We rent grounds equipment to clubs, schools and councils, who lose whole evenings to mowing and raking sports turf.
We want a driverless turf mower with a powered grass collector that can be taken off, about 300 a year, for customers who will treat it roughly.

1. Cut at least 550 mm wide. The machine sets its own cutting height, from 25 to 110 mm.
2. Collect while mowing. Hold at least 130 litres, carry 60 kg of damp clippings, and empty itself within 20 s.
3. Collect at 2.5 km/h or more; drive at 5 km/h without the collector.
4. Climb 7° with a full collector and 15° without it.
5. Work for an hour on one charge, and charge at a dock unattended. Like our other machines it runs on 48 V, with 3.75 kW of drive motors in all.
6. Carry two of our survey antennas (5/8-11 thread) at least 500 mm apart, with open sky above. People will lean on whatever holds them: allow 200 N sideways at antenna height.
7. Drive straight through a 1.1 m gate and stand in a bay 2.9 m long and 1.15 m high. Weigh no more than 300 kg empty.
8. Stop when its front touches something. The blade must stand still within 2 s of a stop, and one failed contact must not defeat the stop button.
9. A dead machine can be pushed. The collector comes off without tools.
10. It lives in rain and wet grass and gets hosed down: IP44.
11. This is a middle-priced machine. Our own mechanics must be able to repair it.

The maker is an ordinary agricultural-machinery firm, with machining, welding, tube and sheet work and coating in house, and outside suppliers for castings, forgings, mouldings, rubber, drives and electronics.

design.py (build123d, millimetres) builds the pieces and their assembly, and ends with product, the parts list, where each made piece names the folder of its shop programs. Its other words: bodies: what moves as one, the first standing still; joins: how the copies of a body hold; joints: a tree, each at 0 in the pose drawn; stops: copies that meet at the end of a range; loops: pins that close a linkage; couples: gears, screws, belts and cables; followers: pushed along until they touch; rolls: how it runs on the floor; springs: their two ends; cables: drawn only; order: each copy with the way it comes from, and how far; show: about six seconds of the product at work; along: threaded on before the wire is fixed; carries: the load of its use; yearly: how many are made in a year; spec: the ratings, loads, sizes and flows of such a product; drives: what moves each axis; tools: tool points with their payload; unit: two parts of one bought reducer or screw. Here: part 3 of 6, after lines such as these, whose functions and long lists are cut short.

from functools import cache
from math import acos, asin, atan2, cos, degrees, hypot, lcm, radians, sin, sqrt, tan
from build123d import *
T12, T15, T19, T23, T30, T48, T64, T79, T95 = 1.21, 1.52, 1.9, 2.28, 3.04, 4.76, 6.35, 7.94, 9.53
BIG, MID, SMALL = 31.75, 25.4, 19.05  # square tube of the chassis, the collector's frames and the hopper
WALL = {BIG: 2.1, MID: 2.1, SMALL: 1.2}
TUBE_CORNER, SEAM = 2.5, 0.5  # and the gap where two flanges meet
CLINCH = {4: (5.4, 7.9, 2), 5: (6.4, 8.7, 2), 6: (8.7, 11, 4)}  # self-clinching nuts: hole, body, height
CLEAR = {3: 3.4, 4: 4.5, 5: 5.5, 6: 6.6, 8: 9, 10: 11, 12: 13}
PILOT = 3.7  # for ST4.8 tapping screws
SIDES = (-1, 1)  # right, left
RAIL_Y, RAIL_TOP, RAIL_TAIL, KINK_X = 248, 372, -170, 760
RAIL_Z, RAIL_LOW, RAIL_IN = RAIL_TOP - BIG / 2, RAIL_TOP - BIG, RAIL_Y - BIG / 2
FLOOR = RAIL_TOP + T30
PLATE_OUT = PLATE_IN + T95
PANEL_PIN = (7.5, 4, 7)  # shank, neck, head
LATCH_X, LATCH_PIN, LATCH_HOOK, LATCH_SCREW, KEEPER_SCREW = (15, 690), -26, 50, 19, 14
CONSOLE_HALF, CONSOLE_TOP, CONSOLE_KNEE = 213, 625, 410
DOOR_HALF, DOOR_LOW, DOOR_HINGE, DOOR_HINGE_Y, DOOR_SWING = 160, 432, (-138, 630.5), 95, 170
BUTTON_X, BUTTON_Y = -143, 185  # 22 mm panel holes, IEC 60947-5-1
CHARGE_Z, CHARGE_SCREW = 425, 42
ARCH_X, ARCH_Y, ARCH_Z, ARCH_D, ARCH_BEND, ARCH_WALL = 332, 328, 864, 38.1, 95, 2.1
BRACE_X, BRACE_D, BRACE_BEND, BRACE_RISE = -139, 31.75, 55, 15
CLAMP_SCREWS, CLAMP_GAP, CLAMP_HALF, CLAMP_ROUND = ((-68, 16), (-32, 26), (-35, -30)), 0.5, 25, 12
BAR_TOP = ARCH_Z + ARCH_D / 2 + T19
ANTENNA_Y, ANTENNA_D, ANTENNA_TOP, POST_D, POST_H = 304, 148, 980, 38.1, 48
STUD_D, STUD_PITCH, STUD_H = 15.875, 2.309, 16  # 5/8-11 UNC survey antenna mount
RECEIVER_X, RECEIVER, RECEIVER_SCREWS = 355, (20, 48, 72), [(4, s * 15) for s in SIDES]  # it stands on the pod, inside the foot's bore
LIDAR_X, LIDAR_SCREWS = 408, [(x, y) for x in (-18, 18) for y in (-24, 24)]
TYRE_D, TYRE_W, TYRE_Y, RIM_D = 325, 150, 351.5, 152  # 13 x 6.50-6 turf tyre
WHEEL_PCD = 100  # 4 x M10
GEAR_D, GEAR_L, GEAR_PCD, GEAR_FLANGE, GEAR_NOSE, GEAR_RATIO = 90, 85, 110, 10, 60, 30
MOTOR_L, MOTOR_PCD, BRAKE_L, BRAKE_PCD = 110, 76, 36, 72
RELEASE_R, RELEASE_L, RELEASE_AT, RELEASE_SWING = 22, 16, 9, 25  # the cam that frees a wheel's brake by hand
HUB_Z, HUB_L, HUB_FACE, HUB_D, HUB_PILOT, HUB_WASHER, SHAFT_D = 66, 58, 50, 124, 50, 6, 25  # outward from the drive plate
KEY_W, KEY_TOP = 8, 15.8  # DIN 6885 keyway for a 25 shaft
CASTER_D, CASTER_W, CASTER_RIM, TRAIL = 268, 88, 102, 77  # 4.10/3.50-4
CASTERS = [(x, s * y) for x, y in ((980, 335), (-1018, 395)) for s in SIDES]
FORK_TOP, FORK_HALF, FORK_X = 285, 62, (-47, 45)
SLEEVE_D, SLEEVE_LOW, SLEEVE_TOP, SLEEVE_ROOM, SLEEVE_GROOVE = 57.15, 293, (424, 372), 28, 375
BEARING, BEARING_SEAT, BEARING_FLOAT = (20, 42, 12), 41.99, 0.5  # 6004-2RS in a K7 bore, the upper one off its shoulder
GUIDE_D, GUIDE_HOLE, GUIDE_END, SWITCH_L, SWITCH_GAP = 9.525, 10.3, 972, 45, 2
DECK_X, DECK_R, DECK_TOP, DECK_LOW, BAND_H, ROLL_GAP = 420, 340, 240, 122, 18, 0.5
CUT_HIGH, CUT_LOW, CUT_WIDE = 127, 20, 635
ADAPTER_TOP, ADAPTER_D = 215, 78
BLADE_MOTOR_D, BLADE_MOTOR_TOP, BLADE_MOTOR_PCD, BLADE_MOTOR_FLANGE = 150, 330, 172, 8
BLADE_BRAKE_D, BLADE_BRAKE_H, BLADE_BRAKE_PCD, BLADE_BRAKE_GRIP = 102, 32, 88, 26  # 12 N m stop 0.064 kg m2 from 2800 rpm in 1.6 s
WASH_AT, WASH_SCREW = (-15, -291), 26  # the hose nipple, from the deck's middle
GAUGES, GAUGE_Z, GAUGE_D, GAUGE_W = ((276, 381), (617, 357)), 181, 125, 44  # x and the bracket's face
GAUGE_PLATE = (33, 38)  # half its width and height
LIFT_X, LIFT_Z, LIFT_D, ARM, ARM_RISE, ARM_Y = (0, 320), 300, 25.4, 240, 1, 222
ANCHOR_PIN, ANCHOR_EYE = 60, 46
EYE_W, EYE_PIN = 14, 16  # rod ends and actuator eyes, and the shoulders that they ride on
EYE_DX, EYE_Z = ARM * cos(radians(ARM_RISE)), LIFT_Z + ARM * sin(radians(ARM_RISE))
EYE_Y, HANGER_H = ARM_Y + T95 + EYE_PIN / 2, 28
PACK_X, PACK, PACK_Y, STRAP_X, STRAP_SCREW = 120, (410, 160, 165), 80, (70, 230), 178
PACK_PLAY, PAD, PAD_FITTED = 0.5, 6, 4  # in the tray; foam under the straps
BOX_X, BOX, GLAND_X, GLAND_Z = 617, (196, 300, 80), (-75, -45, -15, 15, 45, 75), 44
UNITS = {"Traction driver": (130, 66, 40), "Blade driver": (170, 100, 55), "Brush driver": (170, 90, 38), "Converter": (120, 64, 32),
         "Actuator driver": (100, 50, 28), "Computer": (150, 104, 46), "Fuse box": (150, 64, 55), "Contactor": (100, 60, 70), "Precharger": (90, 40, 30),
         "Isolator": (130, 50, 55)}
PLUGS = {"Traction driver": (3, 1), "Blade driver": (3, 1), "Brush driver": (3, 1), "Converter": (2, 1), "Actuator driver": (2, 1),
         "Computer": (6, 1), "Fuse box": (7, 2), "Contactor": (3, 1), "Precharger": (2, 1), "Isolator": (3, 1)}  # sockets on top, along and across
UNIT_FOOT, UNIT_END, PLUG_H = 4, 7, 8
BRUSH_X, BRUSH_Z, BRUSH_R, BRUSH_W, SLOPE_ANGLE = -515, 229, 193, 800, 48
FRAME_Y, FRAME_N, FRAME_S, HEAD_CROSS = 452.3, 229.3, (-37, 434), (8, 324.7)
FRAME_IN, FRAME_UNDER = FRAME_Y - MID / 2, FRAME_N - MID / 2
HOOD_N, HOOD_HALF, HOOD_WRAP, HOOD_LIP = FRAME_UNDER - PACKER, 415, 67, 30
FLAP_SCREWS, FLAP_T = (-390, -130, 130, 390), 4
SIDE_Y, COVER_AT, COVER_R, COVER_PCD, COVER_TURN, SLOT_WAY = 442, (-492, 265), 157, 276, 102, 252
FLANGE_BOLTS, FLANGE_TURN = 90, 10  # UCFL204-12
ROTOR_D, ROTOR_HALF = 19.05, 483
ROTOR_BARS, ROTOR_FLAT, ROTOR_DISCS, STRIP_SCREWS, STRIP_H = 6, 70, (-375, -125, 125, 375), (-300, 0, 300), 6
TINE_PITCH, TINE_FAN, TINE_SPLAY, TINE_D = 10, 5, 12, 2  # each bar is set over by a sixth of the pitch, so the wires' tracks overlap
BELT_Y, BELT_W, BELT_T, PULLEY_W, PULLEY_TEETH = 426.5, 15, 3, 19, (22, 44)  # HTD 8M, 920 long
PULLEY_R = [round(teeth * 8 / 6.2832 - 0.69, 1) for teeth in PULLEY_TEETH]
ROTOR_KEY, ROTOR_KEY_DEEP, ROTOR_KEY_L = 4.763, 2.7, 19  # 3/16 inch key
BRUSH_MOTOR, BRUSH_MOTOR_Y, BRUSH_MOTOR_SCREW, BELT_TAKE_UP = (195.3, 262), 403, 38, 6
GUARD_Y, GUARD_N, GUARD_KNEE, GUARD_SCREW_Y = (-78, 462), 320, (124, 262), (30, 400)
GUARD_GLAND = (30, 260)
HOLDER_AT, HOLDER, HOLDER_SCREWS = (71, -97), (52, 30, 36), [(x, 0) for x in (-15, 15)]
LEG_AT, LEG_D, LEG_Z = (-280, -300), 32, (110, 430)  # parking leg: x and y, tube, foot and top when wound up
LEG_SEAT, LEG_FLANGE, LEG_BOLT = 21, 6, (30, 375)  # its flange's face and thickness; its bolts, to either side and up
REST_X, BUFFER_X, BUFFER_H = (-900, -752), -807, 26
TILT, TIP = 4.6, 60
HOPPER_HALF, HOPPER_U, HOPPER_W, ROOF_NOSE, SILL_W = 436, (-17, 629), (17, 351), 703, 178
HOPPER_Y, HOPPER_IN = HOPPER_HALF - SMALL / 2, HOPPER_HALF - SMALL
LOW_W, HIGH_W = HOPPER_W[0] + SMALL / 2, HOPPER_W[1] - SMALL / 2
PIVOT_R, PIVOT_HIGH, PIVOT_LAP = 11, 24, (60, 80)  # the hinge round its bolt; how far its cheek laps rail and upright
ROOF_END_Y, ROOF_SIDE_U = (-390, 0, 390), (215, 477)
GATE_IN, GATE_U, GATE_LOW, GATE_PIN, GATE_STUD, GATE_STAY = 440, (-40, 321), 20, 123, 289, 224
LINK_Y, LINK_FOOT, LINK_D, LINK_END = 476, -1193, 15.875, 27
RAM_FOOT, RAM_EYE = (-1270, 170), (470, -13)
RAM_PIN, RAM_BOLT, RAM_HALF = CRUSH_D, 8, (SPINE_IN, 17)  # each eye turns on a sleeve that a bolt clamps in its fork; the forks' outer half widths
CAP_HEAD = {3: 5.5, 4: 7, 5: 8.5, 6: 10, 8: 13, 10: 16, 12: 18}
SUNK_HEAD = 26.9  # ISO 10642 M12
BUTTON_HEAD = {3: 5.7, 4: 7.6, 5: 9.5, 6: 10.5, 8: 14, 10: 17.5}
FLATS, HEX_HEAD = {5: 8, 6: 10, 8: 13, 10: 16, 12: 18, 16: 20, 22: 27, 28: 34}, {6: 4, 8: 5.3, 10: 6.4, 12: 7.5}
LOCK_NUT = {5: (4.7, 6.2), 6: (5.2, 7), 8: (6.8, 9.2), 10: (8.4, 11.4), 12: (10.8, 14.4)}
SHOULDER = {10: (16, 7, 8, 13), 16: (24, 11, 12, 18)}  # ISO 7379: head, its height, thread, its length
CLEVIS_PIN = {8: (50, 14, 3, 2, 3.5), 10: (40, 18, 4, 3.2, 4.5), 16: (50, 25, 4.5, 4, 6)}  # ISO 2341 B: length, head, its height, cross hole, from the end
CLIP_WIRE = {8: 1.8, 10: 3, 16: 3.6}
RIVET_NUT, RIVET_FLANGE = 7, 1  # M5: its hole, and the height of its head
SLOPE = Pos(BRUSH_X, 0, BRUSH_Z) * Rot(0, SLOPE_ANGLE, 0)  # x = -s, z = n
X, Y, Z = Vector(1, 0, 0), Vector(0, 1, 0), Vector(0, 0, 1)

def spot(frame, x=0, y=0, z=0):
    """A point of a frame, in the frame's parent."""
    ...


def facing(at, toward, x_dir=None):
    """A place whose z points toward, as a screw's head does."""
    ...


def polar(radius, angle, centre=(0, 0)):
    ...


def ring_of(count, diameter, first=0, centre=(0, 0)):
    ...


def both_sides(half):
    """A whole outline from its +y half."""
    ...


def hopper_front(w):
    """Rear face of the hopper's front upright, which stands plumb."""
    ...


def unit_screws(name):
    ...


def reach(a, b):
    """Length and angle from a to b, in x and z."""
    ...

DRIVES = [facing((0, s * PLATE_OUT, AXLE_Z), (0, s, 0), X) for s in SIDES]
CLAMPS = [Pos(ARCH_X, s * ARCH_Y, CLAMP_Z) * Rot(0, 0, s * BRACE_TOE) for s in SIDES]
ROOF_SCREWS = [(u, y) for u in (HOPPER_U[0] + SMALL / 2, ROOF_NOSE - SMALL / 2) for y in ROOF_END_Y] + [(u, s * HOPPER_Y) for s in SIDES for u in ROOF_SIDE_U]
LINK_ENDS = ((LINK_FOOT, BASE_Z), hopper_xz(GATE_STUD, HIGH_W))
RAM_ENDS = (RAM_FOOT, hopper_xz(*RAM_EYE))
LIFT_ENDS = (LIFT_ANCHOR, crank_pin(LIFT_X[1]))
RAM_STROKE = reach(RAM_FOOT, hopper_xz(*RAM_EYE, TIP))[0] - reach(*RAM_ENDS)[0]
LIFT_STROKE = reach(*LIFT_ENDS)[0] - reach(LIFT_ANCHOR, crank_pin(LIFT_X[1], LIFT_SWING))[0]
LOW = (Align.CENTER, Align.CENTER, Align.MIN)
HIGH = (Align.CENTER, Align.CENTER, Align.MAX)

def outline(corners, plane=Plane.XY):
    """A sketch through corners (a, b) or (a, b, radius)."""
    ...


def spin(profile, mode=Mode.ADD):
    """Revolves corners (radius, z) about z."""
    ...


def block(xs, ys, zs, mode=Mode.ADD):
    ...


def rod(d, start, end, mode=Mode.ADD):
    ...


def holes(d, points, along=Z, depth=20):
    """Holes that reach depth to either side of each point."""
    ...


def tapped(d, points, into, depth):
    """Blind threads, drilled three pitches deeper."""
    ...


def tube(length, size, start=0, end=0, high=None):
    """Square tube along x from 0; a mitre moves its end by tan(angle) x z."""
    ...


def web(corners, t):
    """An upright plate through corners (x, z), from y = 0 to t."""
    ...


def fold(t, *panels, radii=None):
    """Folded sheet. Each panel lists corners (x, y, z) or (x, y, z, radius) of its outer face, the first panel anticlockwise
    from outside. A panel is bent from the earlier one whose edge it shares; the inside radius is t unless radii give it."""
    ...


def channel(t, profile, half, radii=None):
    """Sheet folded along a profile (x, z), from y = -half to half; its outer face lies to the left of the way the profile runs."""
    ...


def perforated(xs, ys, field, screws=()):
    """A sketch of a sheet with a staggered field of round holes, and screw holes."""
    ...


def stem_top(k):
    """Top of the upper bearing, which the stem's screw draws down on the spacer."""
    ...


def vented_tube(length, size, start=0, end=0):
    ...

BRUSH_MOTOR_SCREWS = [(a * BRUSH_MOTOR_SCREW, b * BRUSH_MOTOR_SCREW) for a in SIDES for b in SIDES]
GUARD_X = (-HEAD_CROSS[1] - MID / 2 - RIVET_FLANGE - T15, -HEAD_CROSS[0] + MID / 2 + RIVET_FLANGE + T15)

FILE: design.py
def make_motor_cover():
    """In the slope frame."""
    (upper, lower), (right, left), (knee, brow) = GUARD_X, GUARD_Y, GUARD_KNEE
    gap, hem, foot = T15 + SEAM, FRAME_N + MID / 2 + 1.5, FRAME_N - 9
    a, b = right + gap, left - gap
    tabs = [(lower, y, n) for at in reversed(GUARD_SCREW_Y) for y, n in ((at + 25, hem), (at + 25, foot), (at - 25, foot), (at - 25, hem))]
    with BuildPart() as part:
        fold(T15, [(upper, right, GUARD_N), (-knee, right, GUARD_N), (-knee, left, GUARD_N), (upper, left, GUARD_N)],
             [(-knee, a, GUARD_N), (-knee, b, GUARD_N), (lower, b, brow), (lower, a, brow)],
             [(lower, a, brow), (lower, b, brow), (lower, b, hem), *tabs, (lower, a, hem)],
             [(upper, a, GUARD_N), (upper, b, GUARD_N), (upper, b, hem), (upper, FRAME_IN - 6, hem), (upper, FRAME_IN - 6, foot), (upper, a, foot)],
             *[[(upper, y, GUARD_N), (-knee, y, GUARD_N), (lower, y, brow), (lower, y, hem), (upper, y, hem)] for y in GUARD_Y])
        holes(CLEAR[5], [(x, y, FRAME_N) for x in GUARD_X for y in GUARD_SCREW_Y], X, 3)
        holes(16.2, [(-GUARD_GLAND[0], right, GUARD_GLAND[1])], Y, 3)
    return part.part


def make_flap():
    """In the lip's frame: keeps the clippings under the hood."""
    with BuildPart() as part:
        block((6, 62), (5 - SIDE_Y, SIDE_Y - 5), (0, FLAP_T))
        holes(CLEAR[5], [(HOOD_LIP / 2 + 3, y) for y in FLAP_SCREWS])
    return part.part


def make_flap_strip():
    top = FLAP_T + T19
    with BuildPart() as part:
        channel(T19, [(6, top), (HOOD_LIP + 2, top), (HOOD_LIP + 2, top + 14)], SIDE_Y - 5)
        holes(CLEAR[5], [(HOOD_LIP / 2 + 3, y, top) for y in FLAP_SCREWS], depth=3)
    return part.part


# ================================================================ collector: rotor
def make_rotor_shaft():
    with BuildPart() as part:
        rod(ROTOR_D, (-ROTOR_HALF, 0, 0), (ROTOR_HALF, 0, 0))
        with BuildSketch(Plane.XY.offset(ROTOR_D / 2)):  # keyseat for the pulley
            with Locations((BELT_Y, 0)):
                SlotOverall(ROTOR_KEY_L, ROTOR_KEY)
        extrude(amount=-ROTOR_KEY_DEEP, mode=Mode.SUBTRACT)
    return part.part


@cache
def make_rotor_disc():
    with BuildPart() as part:
        with BuildSketch(Plane.XZ):
            RegularPolygon(ROTOR_FLAT, ROTOR_BARS, major_radius=False)
            Circle(ROTOR_D / 2 + 0.1, mode=Mode.SUBTRACT)
            with PolarLocations(47, ROTOR_BARS):
                Circle(14, mode=Mode.SUBTRACT)
        extrude(amount=T48 / 2, both=True)
    return part.part


@cache
def make_tine_bar():
    with BuildPart() as part:
        Box(BRUSH_W, MID, T64, align=LOW)
        holes(5, [(x, 0) for x in STRIP_SCREWS])
    return part.part


# ================================================================ collector: hopper and tailgate
@cache
def make_hopper_low_rail():
    with BuildPart() as part:
        tube(HOPPER_U[1] - HOPPER_U[0], SMALL)
    return part.part


@cache
def make_hopper_top_rail():
    with BuildPart() as part:
        tube(ROOF_NOSE - HOPPER_U[0], SMALL)
        holes(8.2, [(GATE_PIN - HOPPER_U[0], 0, 0)], Y)
        holes(PILOT, [(u - HOPPER_U[0], 0, SMALL / 2) for u in ROOF_SIDE_U], depth=4)
    return part.part


UPRIGHT_H = HIGH_W - LOW_W - SMALL


@cache
def make_rear_upright():
    with BuildPart() as part:
        vented_tube(UPRIGHT_H, SMALL)
    return part.part


@cache
def make_front_upright():
    with BuildPart() as part:
        vented_tube(UPRIGHT_H / cos(radians(TILT)), SMALL, -TILT, -TILT)
    return part.part


@cache
def make_hopper_cross_tube():
    with BuildPart() as part:
        vented_tube(2 * HOPPER_IN, SMALL)
    return part.part


def make_ram_beam():
    """Takes the tipping actuator's thrust under the middle of the floor"""
    with BuildPart() as part:
        tube(2 * HOPPER_IN, BIG)
    return part.part


@cache
def make_roof_cross_tube():
    with BuildPart() as part:
        tube(2 * HOPPER_IN, SMALL)
        holes(PILOT, [(HOPPER_IN + y, 0, SMALL / 2) for y in ROOF_END_Y], depth=4)
    return part.part


def make_hopper_tub():
    """In the hopper frame: floor, both sides and the low front wall."""
    floor, top, sill, rear, half = LOW_W + SMALL / 2, HIGH_W - SMALL / 2 - 0.5, SILL_W + SMALL / 2, HOPPER_U[0] + 3, HOPPER_IN
    side = [(rear, floor), (hopper_front(floor) - SEAM, floor), (hopper_front(sill + 3) - SEAM, sill + 3), (hopper_front(sill + 3) + 15, sill + 3), (hopper_front(top) + 15, top), (rear, top)]
    with BuildPart() as part:
        fold(T12, [(rear, -half, floor), (rear, half, floor), (hopper_front(floor), half, floor), (hopper_front(floor), -half, floor)],
             [(hopper_front(w), s * (half - T12 - SEAM), w) for s, w in ((-1, floor), (1, floor), (1, sill - 3), (-1, sill - 3))],
             *[[(u, s * half, w) for u, w in side] for s in SIDES])
    return part.part


ROOF_SIZE = ((HOPPER_U[0], ROOF_NOSE), (-HOPPER_HALF, HOPPER_HALF))
ROOF_FIELD = ((HOPPER_U[0] + 22, ROOF_NOSE - 22), (22 - HOPPER_HALF, HOPPER_HALF - 22))
SCREEN_SIZE = ((GATE_LOW + 6, HOPPER_W[1] - 6), (2 - GATE_IN, GATE_IN - 2))
SCREEN_FIELD = ((GATE_LOW + 20, HOPPER_W[1] - 20), (12 - GATE_IN, GATE_IN - 12))


def make_hopper_roof():
    with BuildPart() as part:
        extrude(perforated(*ROOF_SIZE, ROOF_FIELD, ROOF_SCREWS), T12, dir=Z, clean=False)
    return part.part


def make_gate_screen():
    with BuildPart() as part:
        extrude(perforated(*SCREEN_SIZE, SCREEN_FIELD), T12, dir=Z, clean=False)
    return part.part


@cache
def make_pivot_cheek():
    """About the hopper's pivot; it laps the low rail and the rear upright."""
    r, (along, up), rear, low = PIVOT_R, PIVOT_LAP, HOPPER_U[0] + 3, HOPPER_W[0] + 3
    with BuildPart() as part:
        web([(-r, -r, r - 1), (r - 2, -r, r - 1), (30, low), (along, low, 3), (along, low + SMALL - 6, 3), (rear + SMALL - 6, up, 3), (rear, up, 3), (rear, low)], T30)
        holes(10.3, [(0, 0, 0)], Y)
    return part.part


@cache
def make_pivot_clevis():
    """Reaches from the cheek over the base rail, to the bolt's other end."""
    r, high, half = PIVOT_R, PIVOT_HIGH, FRAME_Y - HOPPER_HALF
    with BuildPart() as part:
        fold(T30, [(-r, T30 - half, high), (r, T30 - half, high), (r, half, high), (-r, half, high)],
             [(r, half, high), (-r, half, high), (-r, half, -r, r - 1), (r, half, -r, r - 1)])
        holes(10.3, [(0, half, 0)], Y, 5)
    return part.part


def make_ram_clevis():
    """A U over a pin along y, open downward"""
    r, high, half = 15, HOPPER_W[0] + SMALL - BIG - RAM_EYE[1], RAM_HALF[1]
    leg = [(r, high), (-r, high), (-r, -r, r - 1), (r, -r, r - 1)]
    with BuildPart() as part:
        fold(T30, [(-r, -half, high), (r, -half, high), (r, half, high), (-r, half, high)], *[[(x, s * half, z, *radius) for x, z, *radius in leg] for s in SIDES])
        holes(RAM_BOLT + 0.3, [(0, 0, 0)], Y, half)
    return part.part


@cache
def make_gate_arm():
    with BuildPart() as part:
        tube(GATE_U[1] - GATE_U[0], SMALL)
        holes(8.2, [(u - GATE_U[0], 0, 0) for u in (GATE_PIN, GATE_STUD)], Y)
    return part.part


@cache
def make_gate_post():
    with BuildPart() as part:
        tube(HIGH_W - SMALL / 2 - GATE_LOW, SMALL)
    return part.part


@cache
def make_gate_stay():
    with BuildPart() as part:
        vented_tube(GATE_STAY * sqrt(2), SMALL, 45, -45)
    return part.part


def make_gate_top_tube():
    with BuildPart() as part:
        vented_tube(2 * GATE_IN, SMALL)
    return part.part


def make_gate_low_tube():
    """Its +y wall takes the lip's screws."""
    with BuildPart() as part:
        tube(2 * GATE_IN, SMALL)
        holes(PILOT, [(GATE_IN + y, SMALL / 2, 0) for y in ROOF_END_Y], Y, 4)
    return part.part


def make_gate_lip():
    """A rubber striker along the tailgate's foot."""
    with BuildPart() as part:
        Box(26, 2 * GATE_IN - 10, 3, align=LOW)
        holes(CLEAR[5], [(-3, y) for y in ROOF_END_Y])
    return part.part


STUD_SHOULDER = LINK_Y - 6.2 - GATE_IN - SMALL
STUD_CLIP = STUD_SHOULDER + 15.4


@cache
def make_link_stud():
    """Its tail is welded through the gate arm."""
    tail, end = 2 - SMALL, STUD_CLIP + 5
    with BuildPart() as part:
        spin([(0, tail), (4, tail), (4, 0), (7, 0), (7, STUD_SHOULDER), (3.97, STUD_SHOULDER), (3.97, end - 1), (3, end), (0, end)])
        holes(2.2, [(0, 0, STUD_CLIP)], X)
    return part.part


LINK_LENGTH = reach(*LINK_ENDS)[0] - 2 * LINK_END


@cache
def make_gate_link():
    with BuildPart() as part:
        rod(LINK_D, (0, 0, 0), (LINK_LENGTH, 0, 0))
        tapped(8, [(0, 0, 0)], X, 20)
        tapped(8, [(LINK_LENGTH, 0, 0)], -X, 20)
    return part.part


# ================================================================ bought: fasteners and small parts
def hexagon(flats, low, high, mode=Mode.ADD):
    with BuildSketch(Plane.XY.offset(low)) as sketch:
        RegularPolygon(flats / 2, 6, major_radius=False)
    extrude(sketch.sketch, high - low, mode=mode)


def round_bar(d, low, high, mode=Mode.ADD):
    rod(d, (0, 0, low), (0, 0, high), mode)


@cache
def make_cap_screw(d, length):
    with BuildPart() as part:
        round_bar(d, -length, 0)
        round_bar(CAP_HEAD[d], 0, d)
        hexagon(0.8 * d, 0.45 * d, d, Mode.SUBTRACT)
    return part.part


@cache
def make_button_screw(d, length):
    r, high = BUTTON_HEAD[d] / 2, 0.55 * d
    with BuildPart() as part:
        spin([(0, -length), (d / 2, -length), (d / 2, 0), (r, 0), (r, 0.15 * high), (0.85 * r, 0.5 * high), (0.42 * r, high), (0, high)])
        hexagon(0.6 * d, 0.4 * high, high, Mode.SUBTRACT)
    return part.part


def make_sunk_screw(d, length):
    r = SUNK_HEAD / 2
    with BuildPart() as part:
        spin([(0, -length), (d / 2, -length), (d / 2, d / 2 - r), (r, 0), (0, 0)])
        hexagon(8, -4.3, 0, Mode.SUBTRACT)
    return part.part


@cache
def make_hex_bolt(d, length):
    with BuildPart() as part:
        round_bar(d, -length, 0)
        hexagon(FLATS[d], 0, HEX_HEAD[d])
    return part.part


@cache
def make_tapping_screw(d, length):
    with BuildPart() as part:
        spin([(0, -length), (0.1 * d, -length), (d / 2, 0.8 * d - length), (d / 2, 0), (0.95 * d, 0), (0.95 * d, 0.48 * d), (0.64 * d, 0.83 * d), (0, 0.83 * d)])
    return part.part


@cache
def make_set_screw(d, length):
    with BuildPart() as part:
        round_bar(d, -length, 0)
        hexagon(d / 2, -0.39 * length, 0, Mode.SUBTRACT)
    return part.part


def shoulder_screw(d, length, head, high, core, thread):
    """Its origin is the shoulder's end, which bears on the work."""
    with BuildPart() as part:
        round_bar(core, -thread, 0)
        round_bar(d - 0.05, 0, length)
        round_bar(head, length, length + high)
        hexagon(d / 2, length + high / 2, length + high, Mode.SUBTRACT)
    return part.part


@cache
def make_shoulder_screw(d, length):
    return shoulder_screw(d, length, *SHOULDER[d])


@cache
def make_bumper_screw():
    return shoulder_screw(10, 4, 16, 3.8, 8, 11)


@cache
def make_clinch_nut(d):
    shank, body, high = CLINCH[d]
    with BuildPart() as part:
        round_bar(shank, -0.9, 0)
        round_bar(body, 0, high)
        holes(d, [(0, 0)])
    return part.part


@cache
def make_panel_pin():
    """Clinched flush in a panel, from its outer face at z = 0"""
    (shank, neck, head), under = PANEL_PIN, -2 * T15 - 0.4
    with BuildPart() as part:
        spin([(0, 0), (0, under - 2), (head / 2 - 1, under - 2), (head / 2, under - 1), (head / 2, under), (neck / 2, under), (neck / 2, -T15), (shank / 2, -T15), (shank / 2, 0)])
    return part.part


@cache
def make_lock_nut(d):
    with BuildPart() as part:
        hexagon(FLATS[d], 0, LOCK_NUT[d][0])
        round_bar(0.9 * FLATS[d], *LOCK_NUT[d])
        holes(d, [(0, 0)])
    return part.part


@cache
def make_thin_nut(d, high=None):
    with BuildPart() as part:
        hexagon(FLATS[d], 0, high or d / 2)
        holes(d, [(0, 0)])
    return part.part


@cache
def make_ring(bore, outside, high):
    """Washers, spacers, inserts, standoffs and the rings of ball bearings."""
    with BuildPart() as part:
        round_bar(outside, 0, high)
        holes(bore, [(0, 0)], depth=high)
    return part.part


@cache
def make_flanged_bush():
    with BuildPart() as part:
        spin([(8.03, -9), (8.6, -9), (9.02, -8.4), (9.02, 0), (12, 0), (12, 1), (8.03, 1)])
    return part.part


@cache
def make_clevis_pin(d):
    (length, head, high, hole, end), r = CLEVIS_PIN[d], d / 2 - 0.05
    with BuildPart() as part:
        spin([(0, -length), (r - 1, -length), (r, 1 - length), (r, 0), (head / 2, 0), (head / 2, high), (0, high)])
        holes(hole, [(0, 0, end - length)], X)
    return part.part


@cache
def make_r_clip(d):
    """Its straight leg lies along x through the pin; the other one presses on the pin."""
    a, hug = d / 2, (d + CLIP_WIRE[d]) / 2 - 0.08
    with BuildLine() as path:
        FilletPolyline((-a - 9, 0), (a + 24, 0), (a + 24, hug + 8), (a + 10, hug + 8), (a + 3, hug), (-a - 1, hug), (-a - 8, hug + 3), radius=5)
    with BuildPart() as part:
        with BuildSketch(Plane(path.wire() @ 0, z_dir=path.wire() % 0)):
            Circle(CLIP_WIRE[d] / 2)
        sweep(path=path.wire())
    return part.part


@cache
def make_rod_end(d, width, length):
    """Its eye lies along y, its shank toward -z."""
    with BuildPart() as part:
        rod(2.8 * d, (0, -0.38 * width, 0), (0, 0.38 * width, 0))
        rod(1.5 * d, (0, -width / 2, 0), (0, width / 2, 0))
        round_bar(d, -length, -d)
        holes(d, [(0, 0, 0)], Y)
    return part.part


@cache
def make_grommet(hole, t):
    r = hole / 2
    with BuildPart() as part:
        spin([(r - 3, -t - 3, 1), (r, -t - 3), (r + 1.2, -t), (r, -t), (r, 0), (r + 3, 0), (r + 3, 3, 1), (r - 3, 3, 1)])
    return part.part


@cache
def make_cable_bush(hole, deep):
    r, bore = hole / 2, hole / 3
    with BuildPart() as part:
        spin([(bore, 2, 1), (r + 2.5, 2), (r + 2.5, 0), (r + 0.2, 0), (r + 0.2, 2 - deep), (r - 1, -deep), (bore, -deep)])
    return part.part


@cache
def make_battery_pad():
    """Drawn free; the strap squeezes it by a third"""
    with BuildPart() as part:
        Box(30, 2 * PACK[1] - 20, PAD, align=HIGH)
    return part.part


@cache
def make_rivet_nut():
    """As set in the wall of a frame tube, with the top of its head at z = 0."""
    r, back = RIVET_NUT / 2, -RIVET_FLANGE - WALL[MID]
    with BuildPart() as part:
        spin([(2.5, 0), (2.5, -11), (r, -11), (r, back - 1.5), (r + 1, back - 1.5), (r + 1, back), (r, back), (r, -RIVET_FLANGE), (5, -RIVET_FLANGE), (5, 0)])
    return part.part


def make_lock_body():
    """On the door's outer face."""
    with BuildPart() as part:
        spin([(5, -12), (10, -12), (10, -T19), (8, -T19), (8, 3), (5, 3)])
    return part.part


def make_lock_cam():
    """Its tip bears behind the console's face, below the service opening."""
    with BuildPart() as part:
        round_bar(9.9, -13, 3)
        block((-6, 6), (-30, 7), (-14.2, -12.2))
        block((-6, 6), (-30, -20), (-13, -2 * T19))
        block((-0.8, 0.8), (-3.5, 3.5), (-3, 3), Mode.SUBTRACT)  # key slot
    return part.part


@cache
def make_gland():
    with BuildPart() as part:
        spin([(0, -8), (8, -8), (8, 0), (7.6, 0), (7.6, 5.5), (10.6, 5.5), (10.6, 19), (7.6, 25), (0, 25)])
        hexagon(19, 0, 3.5)
        holes(10, [(0, 0)], depth=30)
    return part.part


@cache
def make_dust_cap():
    r = SLEEVE_D / 2
    with BuildPart() as part:
        spin([(0, 0), (18.5, 0), (18.5, -5), (20.5, -5), (BEARING[1] / 2 + 0.2, -4), (BEARING[1] / 2 + 0.2, 0), (r, 0), (r, 4, 1.5), (0, 4)])
    return part.part


@cache
def make_buffer():
    with BuildPart() as part:
        spin([(0, -35), (3, -35), (3, 0), (11, 0), (10, BUFFER_H - 5, 6), (5, BUFFER_H), (0, BUFFER_H)])
    return part.part


def make_wash_port():
    """The nipple takes a garden hose's push-on coupling."""
    with BuildPart() as part:
        with BuildSketch():
            SlotOverall(2 * WASH_SCREW + 14, 20)
        extrude(amount=3)
        spin([(0, 0), (9, 0), (9, 9), (7, 10), (7, 14), (8.5, 14), (8.5, 18), (6.5, 21), (6.5, 24), (7.8, 25), (7.8, 29), (6, 32), (0, 32)])
        holes(8, [(0, 0)], depth=35)
        holes(CLEAR[5], ring_of(2, 2 * WASH_SCREW))
    return part.part


def make_parking_leg():
    """Drawn wound up; its crank runs the foot out by up to 200"""
    (foot, top), (dx, z) = LEG_Z, LEG_BOLT
    with BuildPart() as part:
        round_bar(70, foot, foot + 5)
        round_bar(LEG_D - 5, foot, foot + 30)
        round_bar(LEG_D, foot + 20, top)
        round_bar(14, top - 5, top + 20)
        block((-78, 10), (-8, 8), (top + 14, top + 20))
        rod(18, (-70, 0, top + 15), (-70, 0, top + 85))
        block((-dx - 11, dx + 11), (LEG_SEAT - LEG_FLANGE, LEG_SEAT), (z - 25, z + 25))
        holes(CLEAR[8], [(s * dx, LEG_SEAT, z) for s in SIDES], Y)
    return part.part


def make_rotor_key():
    with BuildPart() as part:
        with BuildSketch():
            SlotOverall(ROTOR_KEY_L, ROTOR_KEY)
        extrude(amount=ROTOR_KEY)
    return part.part


@cache
def make_hinge_foot():
    """Two knuckles and a pin along y, with a stop for the leaf."""
    low = CONSOLE_TOP - DOOR_HINGE[1]
    with BuildPart() as part:
        rod(5, (0, -17, 0), (0, 17, 0))
        for s in SIDES:
            rod(10, (0, s * 8.2, 0), (0, s * 17, 0))
            block((-3, 12), (s * 8.2, s * 17), (low, 2))
        with Locations(Rot(0, DOOR_SWING, 0)):
            block((-12, -5.5), (-17, 17), (-1, 4))
    return part.part


@cache
def make_hinge_leaf():
    with BuildPart() as part:
        rod(10, (0, -8, 0), (0, 8, 0))
        block((-20, 0), (-8, 8), (CONSOLE_TOP + T19 - DOOR_HINGE[1], -1))
        holes(5.1, [(0, 0, 0)], Y)
    return part.part


@cache
def make_latch_base():
    """A latch's base and strap lie in its seat's frame, its keeper in a frame of its own."""
    with BuildPart() as part:
        block((-25, 25), (LATCH_PIN - 9, LATCH_PIN + 9), (0, 1.5))
        for s in SIDES:
            block((s * 12, s * 13.5), (LATCH_PIN - 6, LATCH_PIN + 6), (0, 18))
        rod(4, (-13, LATCH_PIN, 12), (13, LATCH_PIN, 12))
        holes(CLEAR[4], [(s * LATCH_SCREW, LATCH_PIN) for s in SIDES], depth=2)
    return part.part


@cache
def make_latch_strap():
    hook = LATCH_HOOK + 8
    with BuildPart() as part:
        handle = [(4.5, hook + 26, 5), (39, hook + 26, 4), (39, hook + 38, 5), (0, hook + 47, 60)]
        half = [(11.5, LATCH_PIN - 8, 4), (8, hook - 22), (4.5, hook - 18), *handle]
        extrude(outline([*half, *[(-x, y, *r) for x, y, *r in reversed(half) if x]], Plane.XY.offset(7)), 12, dir=Z)
        rod(15, (-10, hook + 7.5, 13), (10, hook + 7.5, 13))
        holes(4, [(0, LATCH_PIN, 12)], X)
    return part.part


@cache
def make_latch_keeper():
    with BuildPart() as part:
        block((-19, 19), (-8, 8), (0, 1.5))
        for s in SIDES:
            block((s * 5, s * 8), (-2, 8), (0, 21))
        holes(CLEAR[4], [(s * KEEPER_SCREW, 0) for s in SIDES], depth=2)
    return part.part


# ================================================================ bought: wheels
@cache
def make_drive_tyre():
    r, half, bead = TYRE_D / 2, TYRE_W / 2, RIM_D / 2
    with BuildPart() as part:
        spin(both_sides([(bead, 60), (bead + 13, 60), (bead + 26, half, 25), (r - 5, half, 30), (r + 0.3, 0, 400)]))
        for z in (-42, -14, 14, 42):
            spin([(r - 7, z - 2), (r + 2, z - 2), (r + 2, z + 2), (r - 7, z + 2)], Mode.SUBTRACT)
        for z, wide, deep, turn in ((0, 28, 6, 0), (28, 28, 6.5, 4.5), (-28, 28, 6.5, 4.5), (62, 40, 19, 0), (-62, 40, 19, 0)):  # the turf tread's blocks
            with Locations((0, 0, z)), PolarLocations(r, 40, turn):
                Box(2 * deep, 6, wide, mode=Mode.SUBTRACT)
    return part.part


@cache
def make_drive_rim():
    bead, disc = RIM_D / 2, PLATE_OUT + HUB_Z + HUB_FACE - TYRE_Y
    with BuildPart() as part:
        spin([(HUB_PILOT / 2 + 0.1, disc), (bead - 3, disc), (bead - 3, -64, 6), (bead + 13, -64, 1.5), (bead + 13, -60), (bead, -60), (bead, 60), (bead + 13, 60), (bead + 13, 64, 1.5),
              (bead - 3, 64, 6), (bead - 3, 44), (bead - 9, 38), (bead - 9, disc + 4, 5), (HUB_PILOT / 2 + 0.1, disc + 4)])
        holes(CLEAR[10], [(x, y, disc) for x, y in ring_of(4, WHEEL_PCD)], depth=6)
        rod(8, (*polar(bead - 5, 140), 40), (*polar(bead - 17, 140), 58))  # valve
    return part.part


@cache
def make_caster_tyre():
    r, half, bead = CASTER_D / 2, CASTER_W / 2, CASTER_RIM / 2
    with BuildPart() as part:
        spin(both_sides([(bead, 32), (bead + 9, 32), (bead + 22, half, 22), (r, half, 30)]))
        for z in (-16, 0, 16):
            spin([(r - 4, z - 1.5), (r + 2, z - 1.5), (r + 2, z + 1.5), (r - 4, z + 1.5)], Mode.SUBTRACT)
        for s in SIDES:
            with Locations((0, 0, s * 36)), PolarLocations(r, 36):
                Box(24, 3, 24, mode=Mode.SUBTRACT)
    return part.part


@cache
def make_caster_rim():
    bead = CASTER_RIM / 2
    with BuildPart() as part:
        spin(both_sides([(10.05, 38), (19, 38), (19, 3, 6), (bead - 3, 3, 8), (bead - 3, 35, 5), (bead + 9, 35, 1), (bead + 9, 32), (bead, 32)]))
    return part.part


@cache
def make_caster_axle():
    """The wheel's inner races and spacer, between the fork's legs."""
    with BuildPart() as part:
        spin(both_sides([(6.1, FORK_HALF - T64), (13, FORK_HALF - T64), (13, 38.2), (10, 38.2)]))
    return part.part


@cache
def make_gauge_wheel():
    r, wide = GAUGE_D / 2, GAUGE_W + 1
    with BuildPart() as part:
        spin([(8.1, 0.3), (16, 0.3), (18, 12), (36, 12), (40, 1, 3), (r, 1, 16), (r, wide, 16), (40, wide, 3), (36, 26), (18, 26), (16, 29.7), (8.1, 29.7)])
    return part.part


# ================================================================ bought: drives
def keyed_shaft(d, low, high, key):
    """A shaft along z with its fitted key."""
    round_bar(d, low, high)
    block((0, d / 2 + 0.38 * key), (-key / 2, key / 2), (low + 3, high - 3))


@cache
def make_gearbox():
    r, back = GEAR_D / 2, -GEAR_L
    with BuildPart() as part:
        spin([(15.1, back), (r - 1, back), (r, back + 1), (r, 0), (64, 0), (64, GEAR_FLANGE), (35, GEAR_FLANGE), (33, GEAR_NOSE), (17.55, GEAR_NOSE), (17.55, -20), (35.1, -20), (35.1, -50), (15.1, -50)])
        holes(CLEAR[8], ring_of(4, GEAR_PCD, 45))
        tapped(5, [(x, y, back) for x, y in ring_of(4, MOTOR_PCD, 45)], Z, 15)
    return part.part


@cache
def make_gearbox_shaft():
    end = HUB_Z + HUB_L - 1
    with BuildPart() as part:
        round_bar(70, -49.8, -20.2)
        round_bar(35, -21, HUB_Z)
        keyed_shaft(SHAFT_D, HUB_Z, end, KEY_W)
        tapped(10, [(0, 0, end)], -Z, 25)
    return part.part


@cache
def make_gearbox_sun():
    with BuildPart() as part:
        round_bar(30, 0.3 - GEAR_L, -50.2)
        holes(14, [(0, 0, -GEAR_L)], depth=29)
    return part.part


MOTOR_BACK = -GEAR_L - MOTOR_L
MOTOR_PLUG, BRAKE_PLUG = (38, 0, MOTOR_BACK + 65), (38, 0, MOTOR_BACK - 22)


@cache
def make_wheel_motor():
    r = GEAR_D / 2 - 1
    with BuildPart() as part:
        spin([(7.05, MOTOR_BACK), (r, MOTOR_BACK), (r, -GEAR_L), (7.05, -GEAR_L), (7.05, -GEAR_L - 15), (25.3, -GEAR_L - 15), (25.3, MOTOR_BACK + 10), (7.05, MOTOR_BACK + 10)])
        for x, y in ring_of(4, MOTOR_PCD, 45):
            rod(13, (x, y, MOTOR_BACK), (x, y, -GEAR_L - 8), Mode.SUBTRACT)
        holes(CLEAR[5], [(x, y, -GEAR_L) for x, y in ring_of(4, MOTOR_PCD, 45)])
        tapped(4, [(x, y, MOTOR_BACK) for x, y in ring_of(3, BRAKE_PCD, 60)], Z, 12)
        holes(15, [(r, 0, MOTOR_PLUG[2])], X, r - MOTOR_PLUG[0])  # socket
    return part.part


@cache
def make_wheel_rotor():
    with BuildPart() as part:
        round_bar(50, MOTOR_BACK + 10.2, -GEAR_L - 15.2)
        round_bar(14, MOTOR_BACK, -GEAR_L + 28)
        block((-4.9, 4.9), (-4.9, 4.9), (MOTOR_BACK - 14, MOTOR_BACK))
    return part.part


@cache
def make_brake():
    with BuildPart() as part:
        spin([(10, MOTOR_BACK - BRAKE_L), (42, MOTOR_BACK - BRAKE_L), (42, MOTOR_BACK), (28, MOTOR_BACK), (28, MOTOR_BACK - 9), (10, MOTOR_BACK - 9)])
        holes(CLEAR[4], [(x, y, MOTOR_BACK) for x, y in ring_of(3, BRAKE_PCD, 60)], depth=BRAKE_L)
        holes(9, [(42, 0, BRAKE_PLUG[2])], X, 42 - BRAKE_PLUG[0])  # socket
    return part.part

@cache
def make_brake_disc():
    with BuildPart() as part:
        round_bar(55, MOTOR_BACK - 8.8, MOTOR_BACK - 0.2)
        block((-4.95, 4.95), (-4.95, 4.95), (MOTOR_BACK - 10, MOTOR_BACK), Mode.SUBTRACT)
    return part.part


RELEASE_Z = MOTOR_BACK - BRAKE_L - RELEASE_AT


@cache
def make_brake_release():
    """A cam on the brake's back, with a detent at each end of its swing."""
    back = MOTOR_BACK - BRAKE_L
    with BuildPart() as part:
        round_bar(2 * RELEASE_R, back - RELEASE_L, back)
        round_bar(19.9, back, back + 16)
        rod(8, (-RELEASE_R, 0, RELEASE_Z), (15 - RELEASE_R, 0, RELEASE_Z), Mode.SUBTRACT)
    return part.part


@cache
def make_release_handle():
    """From the rim of the cam."""
    with BuildPart() as part:
        round_bar(8, -12, 70)
        with Locations((0, 0, 76)):
            Sphere(10)
    return part.part


RING_TOP, BLADE_SHAFT_END = DECK_TOP + T79, CUT_HIGH + 11
BLADE_MOTOR_H, BLADE_BRAKE_SCREWS, BLADE_BRAKE_PLUG = BLADE_MOTOR_TOP - RING_TOP, ring_of(3, BLADE_BRAKE_PCD, 30), (0, BLADE_BRAKE_D / 2 + 6, 18)


def make_blade_motor():
    """On its flange."""
    r, top = BLADE_MOTOR_D / 2, BLADE_MOTOR_H
    with BuildPart() as part:
        spin([(16.05, -5), (49.9, -5), (49.9, 0), (95, 0), (95, BLADE_MOTOR_FLANGE), (r, BLADE_MOTOR_FLANGE), (r, top, 8), (10.05, top), (10.05, 66), (50.3, 66), (50.3, 15), (16.05, 15)])
        tapped(5, [(x, y, top) for x, y in BLADE_BRAKE_SCREWS], -Z, 11)
        holes(CLEAR[8], ring_of(4, BLADE_MOTOR_PCD, 45))
        rod(16, (0, r - 5, 45), (0, r + 8, 45))  # socket
    return part.part


def make_blade_rotor():
    shoulder, end = ADAPTER_TOP - RING_TOP, BLADE_SHAFT_END - RING_TOP
    with BuildPart() as part:
        round_bar(100, 15.2, 65.8)
        round_bar(20, 65, BLADE_MOTOR_H)
        block((-6.9, 6.9), (-6.9, 6.9), (BLADE_MOTOR_H, BLADE_MOTOR_H + 14))
        round_bar(32, shoulder, 16)
        keyed_shaft(SHAFT_D, end, shoulder, KEY_W)
        tapped(12, [(0, 0, end)], Z, 30)
    return part.part


def make_blade_brake():
    """On the blade motor's tail."""
    r, top = BLADE_BRAKE_D / 2, BLADE_BRAKE_H
    with BuildPart() as part:
        spin([(37, 0), (r, 0), (r, top, 2), (0, top), (0, 16), (12, 16), (12, 9), (37, 9)])
        holes(CLEAR[5], BLADE_BRAKE_SCREWS, depth=top)
        holes(9.5, [(x, y, top) for x, y in BLADE_BRAKE_SCREWS], depth=top - BLADE_BRAKE_GRIP)
        rod(10, (0, r - 3, BLADE_BRAKE_PLUG[2]), BLADE_BRAKE_PLUG)  # socket
    return part.part


def make_blade_brake_disc():
    with BuildPart() as part:
        round_bar(73, 0.2, 8.8)
        block((-6.95, 6.95), (-6.95, 6.95), (0, 10), Mode.SUBTRACT)
    return part.part


def make_brush_motor():
    """On its flange; the shaft points to +z."""
    with BuildPart() as part:
        spin([(8.05, 3), (30.9, 3), (30.9, 0), (40, 0), (40, -75), (43, -75), (43, -215, 6), (0, -215), (0, -60), (25.2, -60), (25.2, -20), (8.05, -20)])
        block((-46, 46), (-46, 46), (-8, 0))
        holes(16.1, [(0, 0)], depth=10)
        holes(CLEAR[6], BRUSH_MOTOR_SCREWS, depth=8)
        round_bar(16, -223, -214)  # socket
    return part.part


def make_brush_motor_shaft():
    with BuildPart() as part:
        round_bar(50, -59.8, -20.2)
        round_bar(16, -21, 12)
        keyed_shaft(16, 12, 34, 5)
    return part.part


@cache
def make_pulley(k):
    r, bore, key = PULLEY_R[k], (16, ROTOR_D)[k], (5, ROTOR_KEY)[k]
    with BuildPart() as part:
        Cylinder(r, PULLEY_W)
        holes(5, ring_of(PULLEY_TEETH[k], 2 * r - 2, 90), depth=BELT_W / 2 + 0.5)
        for s in SIDES if k == 0 else ():
            round_bar(2 * r + 5, s * (BELT_W / 2 + 0.5), s * PULLEY_W / 2)
        holes(bore, [(0, 0)])
        block((0, bore / 2 + 2.3), (-key / 2, key / 2), (-PULLEY_W, PULLEY_W), Mode.SUBTRACT)
        rod(6, (0, 0, 0), (0, r, 0), Mode.SUBTRACT)
    return part.part


def make_belt():
    """From the brush pulley along x to the motor's."""
    span, lean = hypot(*BRUSH_MOTOR), degrees(asin((PULLEY_R[1] - PULLEY_R[0]) / hypot(*BRUSH_MOTOR)))
    with BuildPart() as part:
        for more, mode in ((BELT_T, Mode.ADD), (0, Mode.SUBTRACT)):
            with BuildSketch(Plane.XZ):
                with BuildLine():
                    small = CenterArc((span, 0), PULLEY_R[0] + more, lean - 90, 180 - 2 * lean)
                    big = CenterArc((0, 0), PULLEY_R[1] + more, 90 - lean, 180 + 2 * lean)
                    Line(small @ 1, big @ 0)
                    Line(big @ 1, small @ 0)
                make_face()
            extrude(amount=BELT_W / 2, both=True, mode=mode)
    return part.part


@cache
def make_flange_bearing():
    with BuildPart() as part:
        with BuildSketch():
            Circle(30)
            Polygon(*both_sides([(-49, 11), (-11, 27.8), (11, 27.8), (49, 11)]), align=None)
            with Locations(*ring_of(2, FLANGE_BOLTS)):
                Circle(11.7)
        extrude(amount=11)
        spin([(0, 0), (29, 0), (29, 24, 4), (0, 24)])
        spin([(0, 0), (15.1, 0), (15.1, 8), (20.1, 8), (20.1, 20), (15.1, 20), (15.1, 24), (0, 24)], Mode.SUBTRACT)
        holes(12, ring_of(2, FLANGE_BOLTS))
        for d, out in ((8, 33), (5, 39)):  # grease nipple
            rod(d, (*polar(26, 60), 16), (*polar(out, 60), 16))
    return part.part


INSERT_SET = 29


@cache
def make_bearing_insert():
    with BuildPart() as part:
        spin([(ROTOR_D / 2, 2), (15, 2), (15, 8.1), (20, 8.1), (20, 19.9), (15, 19.9), (15, 33), (ROTOR_D / 2, 33)])
        rod(6, (0, 0, INSERT_SET), (0, 16, INSERT_SET), Mode.SUBTRACT)
    return part.part


@cache
def make_tine_strip():
    """The wires stand in fans, one wire to each pitch."""
    root, station = ROTOR_FLAT + T64, TINE_FAN * TINE_PITCH
    with BuildPart() as fan:
        for k in range(-(TINE_FAN // 2), TINE_FAN // 2 + 1):
            tip = polar(BRUSH_R - 0.5, 90 + k * TINE_SPLAY, (0, -root))
            rod(TINE_D, (k * TINE_PITCH, -k * 3, STRIP_H / 2), (k * TINE_PITCH, *tip))
    with BuildPart() as part:
        Box(BRUSH_W, 20, STRIP_H, align=LOW)
        with GridLocations(station, 0, BRUSH_W // station, 1):
            add(fan.part)
        holes(CLEAR[5], [(x, 0) for x in STRIP_SCREWS], depth=STRIP_H)
    return part.part


# Screw actuators, from the foot pin along x: length as drawn, travel inward and outward, tube, rod, pin, widths of foot and rod eye
ACTUATORS = {"lift": (reach(*LIFT_ENDS)[0], LIFT_STROKE, 0, 30, 13, 10, ANCHOR_EYE, EYE_W), "tip": (reach(*RAM_ENDS)[0], 0, RAM_STROKE, 42, 22, RAM_PIN, 52, 26)}


def make_actuator(name):
    length, inward, outward, d, stem, pin, wide, _ = ACTUATORS[name]
    drop, motor = d + 8, d + 8
    with BuildPart() as part:
        rod(pin + 12, (0, -wide / 2, 0), (0, wide / 2, 0))
        block((0, 18), (-wide / 2, wide / 2), (-pin / 2 - 5, pin / 2 + 5))
        with BuildSketch(Plane.YZ.offset(17)):
            with Locations((0, -drop / 2)):
                SlotCenterToCenter(drop, motor + 2, rotation=90)
        extrude(amount=40)
        rod(d, (50, 0, 0), (length - inward - 30, 0, 0))
        rod(motor, (50, 0, -drop), (57 + 2.6 * d, 0, -drop))
        rod(stem + 6.2, (70, 0, 0), (90 + inward + outward, 0, 0), Mode.SUBTRACT)
        rod(stem + 0.1, (70, 0, 0), (length, 0, 0), Mode.SUBTRACT)
        holes(pin + 0.2, [(0, 0, 0)], Y, 40)
    return part.part


def make_actuator_rod(name):
    length, inward, _, _, stem, pin, _, wide = ACTUATORS[name]
    with BuildPart() as part:
        rod(stem + 6, (70 + inward, 0, 0), (90 + inward, 0, 0))
        rod(stem, (80 + inward, 0, 0), (length - 0.6 * pin, 0, 0))
        rod(pin + 12, (length, -wide / 2, 0), (length, wide / 2, 0))
        holes(pin + 0.2, [(length, 0, 0)], Y)
    return part.part


# ================================================================ bought: electrics
def plugs(name):
    (length, width, high), (along, across) = UNITS[name], PLUGS[name]
    return [((length - 32) * ((i + 0.5) / along - 0.5), width * ((j + 0.5) / across - 0.5), high + PLUG_H) for j in range(across) for i in range(along)]


@cache
def make_unit(name):
    length, width, high = UNITS[name]
    with BuildPart() as part:
        Box(length, width, UNIT_FOOT, align=LOW)
        Box(length - 30, width, high, align=LOW)
        if name.endswith("driver") or name == "Converter":  # cooling fins down both flanks
            with Locations((0, 0, UNIT_FOOT)), GridLocations(8, width, int((length - 36) / 8), 2):
                Box(4, 16, high, align=LOW, mode=Mode.SUBTRACT)
        for x, y, z in plugs(name):
            rod(15, (x, y, high), (x, y, z))
        holes(CLEAR[5], unit_screws(name))
    return part.part


KEY_SEAT = facing((0, UNITS["Isolator"][1] / 2, 34), Y, X)  # on the isolator's side, toward the console's door


def make_isolator():
    with BuildPart() as part:
        add(make_unit("Isolator"))
        rod(26, KEY_SEAT.position, spot(KEY_SEAT, 0, 0, 12))
        rod(12.1, spot(KEY_SEAT, 0, 0, -6), spot(KEY_SEAT, 0, 0, 12), Mode.SUBTRACT)
    return part.part


def make_isolator_key():
    """A quarter turn parts the packs from everything"""
    with BuildPart() as part:
        round_bar(12, -6, 16)
        extrude(outline([(-18, 14, 3), (18, 14, 3), (18, 34, 5), (-18, 34, 5)], Plane.XZ), 3, both=True)
    return part.part


PACK_PLUG = (-PACK[0] / 2 - 8, 0, 120)


@cache
def make_battery():
    with BuildPart() as part:
        Box(*PACK, align=LOW)
        chamfer(part.edges(), 3)
        rod(22, (0, *PACK_PLUG[1:]), PACK_PLUG)
        block((-30, 30), (-50, 50), (PACK[2] - 22, PACK[2]), Mode.SUBTRACT)  # grip
    return part.part


def make_stop_button():
    with BuildPart() as part:
        spin([(0, -42), (11, -42), (11, 0), (14, 0), (14, 4), (10, 4), (10, 9), (16, 10), (16, 19, 5), (0, 20)])
    return part.part


def make_power_button():
    with BuildPart() as part:
        spin([(0, -42), (11, -42), (11, 0), (17, 0), (16, 3), (10, 3), (10, 2.5), (0, 2.5)])
    return part.part


def make_tow_socket():
    """Its flange lies under the floor"""
    with BuildPart() as part:
        spin([(0, 22), (14, 22), (14, 0), (19, 0), (19, -3), (15, -3), (15, -16), (11, -16), (11, -4), (0, -4)])
    return part.part


def make_tow_plug():
    with BuildPart() as part:
        spin([(0, -4), (11, -4), (11, -16), (16, -16), (16, -30), (9, -42), (0, -42)])
    return part.part


def make_plug_holder():
    """The tow plug is parked in it while the collector stands alone."""
    with BuildPart() as part:
        Box(*HOLDER, align=LOW)
        fillet(part.edges().filter_by(Axis.X).group_by(Axis.Z)[-1], 4)
        holes(22.4, [(-HOLDER[0] / 2, 0, HOLDER[2] - 14)], X, 6)
        tapped(5, HOLDER_SCREWS, Z, 10)
    return part.part


def make_rain_sensor():
    with BuildPart() as part:
        with BuildSketch():
            SlotOverall(44, 12, rotation=90)
        extrude(amount=3)
        round_bar(8, -10, 0)
        for s in SIDES:
            rod(6, (0, s * 14, 0), (0, s * 14, 7))  # the two contacts
    return part.part


@cache
def make_aerial(d, length):
    with BuildPart() as part:
        spin([(0, -10), (4, -10), (4, 0), (d / 2, 0), (d / 2, 8), (d / 2 - 2, 8), (d / 2 - 2, 24), (d / 2, 24), (d / 2, length, 2), (0, length)])
    return part.part


ANTENNA_PLUG = (42, 0, 2)


@cache
def make_antenna():
    r, top = ANTENNA_D / 2, ANTENNA_TOP - BAR_TOP - POST_H
    with BuildPart() as part:
        spin([(STUD_D / 2, 0), (POST_D / 2, 0), (POST_D / 2 + 3, 8), (r + 3, 20, 4), (42, top, 55), (0, top), (0, STUD_H + 3), (STUD_D / 2, STUD_H + 3)])
        rod(10, (*ANTENNA_PLUG[:2], 20), ANTENNA_PLUG)
    return part.part


RECEIVER_PLUGS = [(0, y, RECEIVER[2] + 8) for y in (-18, -6, 6, 18)]  # right antenna, computer, lidar, left antenna


def make_receiver():
    """Its diodes light the ring"""
    with BuildPart() as part:
        Box(*RECEIVER, align=LOW)
        fillet(part.edges().filter_by(Axis.Z), 3)
        for x, y, z in RECEIVER_PLUGS:
            rod(8, (x, y, RECEIVER[2]), (x, y, z))
        tapped(3, RECEIVER_SCREWS, Z, 6)
    return part.part


LIDAR_SOCKET, LIDAR_PLUG = facing((-18, 42, -24), Y, X), (-16, 0, 12)  # an M12 socket on its left side; where the lead leaves the angled plug


def make_lidar():
    """Hangs from its foot."""
    with BuildPart() as part:
        Box(65, 65, 40, align=HIGH)
        fillet(part.edges().filter_by(Axis.Z), 6)
        with Locations((0, 0, -40)):
            Sphere(21)
        rod(12, spot(LIDAR_SOCKET, 0, 0, -12), LIDAR_SOCKET.position)
        tapped(3, LIDAR_SCREWS, -Z, 6)
    return part.part


def make_lidar_plug():
    with BuildPart() as part:
        spin([(0, 0), (6, 0), (6, -7), (7.5, -7), (7.5, 5), (6.5, 5), (6.5, 19, 2), (0, 19)])
        rod(10, (0, *LIDAR_PLUG[1:]), LIDAR_PLUG)
    return part.part


@cache
def make_light_strip():
    with BuildPart() as part:
        Box(220, 14, 4, align=LOW)
    return part.part


def make_charge_block():
    with BuildPart() as part:
        Box(110, 44, 16, align=LOW)
        with Locations(*[(s * 22, 0, 16) for s in SIDES]):
            Box(26, 30, 5)  # the two contacts
        tapped(5, [(s * CHARGE_SCREW, 0) for s in SIDES], Z, 10)
    return part.part


@cache
def make_bumper_switch():
    """On at rest; it drops out after 3 mm of the bumper's travel, or when its lead breaks"""
    with BuildPart() as part:
        round_bar(12, -SWITCH_L, 0)
    return part.part


# ================================================================ assembly
def beside(x, y, z, t):
    """Both places of a plate that is built from y = 0 to t, with its inner face at y."""
    return [Pos(x, -y - t, z), Pos(x, y, z)]


def outward(x, y, z, frame=Pos()):
    """Both places at y from the middle, with z pointing outward."""
    return [frame * facing((x, s * y, z), Y * s, X) for s in SIDES]


def inward(x, y, z, frame=Pos()):
    return [frame * facing((x, s * y, z), Y * -s, X) for s in SIDES]


def on(seats, points, z=0):
    """Each point of each seat."""
    return [seat * Pos(x, y, z) for seat in seats for x, y in points]


def clip_at(pin, d):
    return pin * Pos(0, 0, CLEVIS_PIN[d][4] - CLEVIS_PIN[d][0])


def behind(seats, t):
    """The places of nuts on the far face of a wall."""
    return [seat * FLIP * Pos(0, 0, t) for seat in seats]


FLIP = Rot(180, 0, 0)
SWIVELS = [Pos(x, y, 0) for x, y in CASTERS]
AXLES = [swivel * facing((-TRAIL, 0, CASTER_D / 2), Y * (1 if swivel.position.Y > 0 else -1), X) for swivel in SWIVELS]
SWIVEL_BEARINGS = [swivel * Pos(0, 0, z) for k, swivel in enumerate(SWIVELS) for z in (SLEEVE_LOW, SLEEVE_TOP[k // 2] - SLEEVE_ROOM)]
STEM_TOPS = [swivel * Pos(0, 0, stem_top(k // 2)) for k, swivel in enumerate(SWIVELS)]
WHEELS = [drive * Pos(0, 0, TYRE_Y - PLATE_OUT) for drive in DRIVES]
GAUGE_SEATS = [seat for x, y in GAUGES for seat in outward(x, y, GAUGE_Z)]
GAUGE_SHELVES = [Pos(x, s * y, GAUGE_Z + up * (GAUGE_PLATE[1] - T30)) * Rot(90 - 90 * s, 0, 0) for x, y in GAUGES for up in SIDES for s in SIDES]
EYES = [(x + EYE_DX, s * EYE_Y) for x in LIFT_X for s in SIDES]
BRACE_FEET = [Pos(BRACE_X, s * RAIL_Y, RAIL_LOW) for s in SIDES]
SOCKETS = [Pos(ARCH_X, s * ARCH_Y, RAIL_TOP) for s in SIDES]
CLAMP_FACES = [clamp * facing((x, -CLAMP_HALF, z), -Y) for clamp in CLAMPS for x, z in CLAMP_SCREWS]
IN_BOX = Pos(BOX_X, 0, FLOOR)
GLANDS = [IN_BOX * facing((x, BOX[1] / 2, GLAND_Z), Y, Z) for x in GLAND_X]
PACKS = [Pos(PACK_X, s * PACK_Y, FLOOR + T19) for s in SIDES]
ANTENNAS = [Pos(ARCH_X, s * ANTENNA_Y, BAR_TOP + POST_H) * Rot(0, 0, -90 * s) for s in SIDES]
BUTTONS = [Pos(BUTTON_X, s * BUTTON_Y, CONSOLE_TOP) for s in SIDES]
GUARD_SCREWS = [SLOPE * facing((x, y, FRAME_N), X * s) for x, s in zip(GUARD_X, SIDES) for y in GUARD_SCREW_Y]
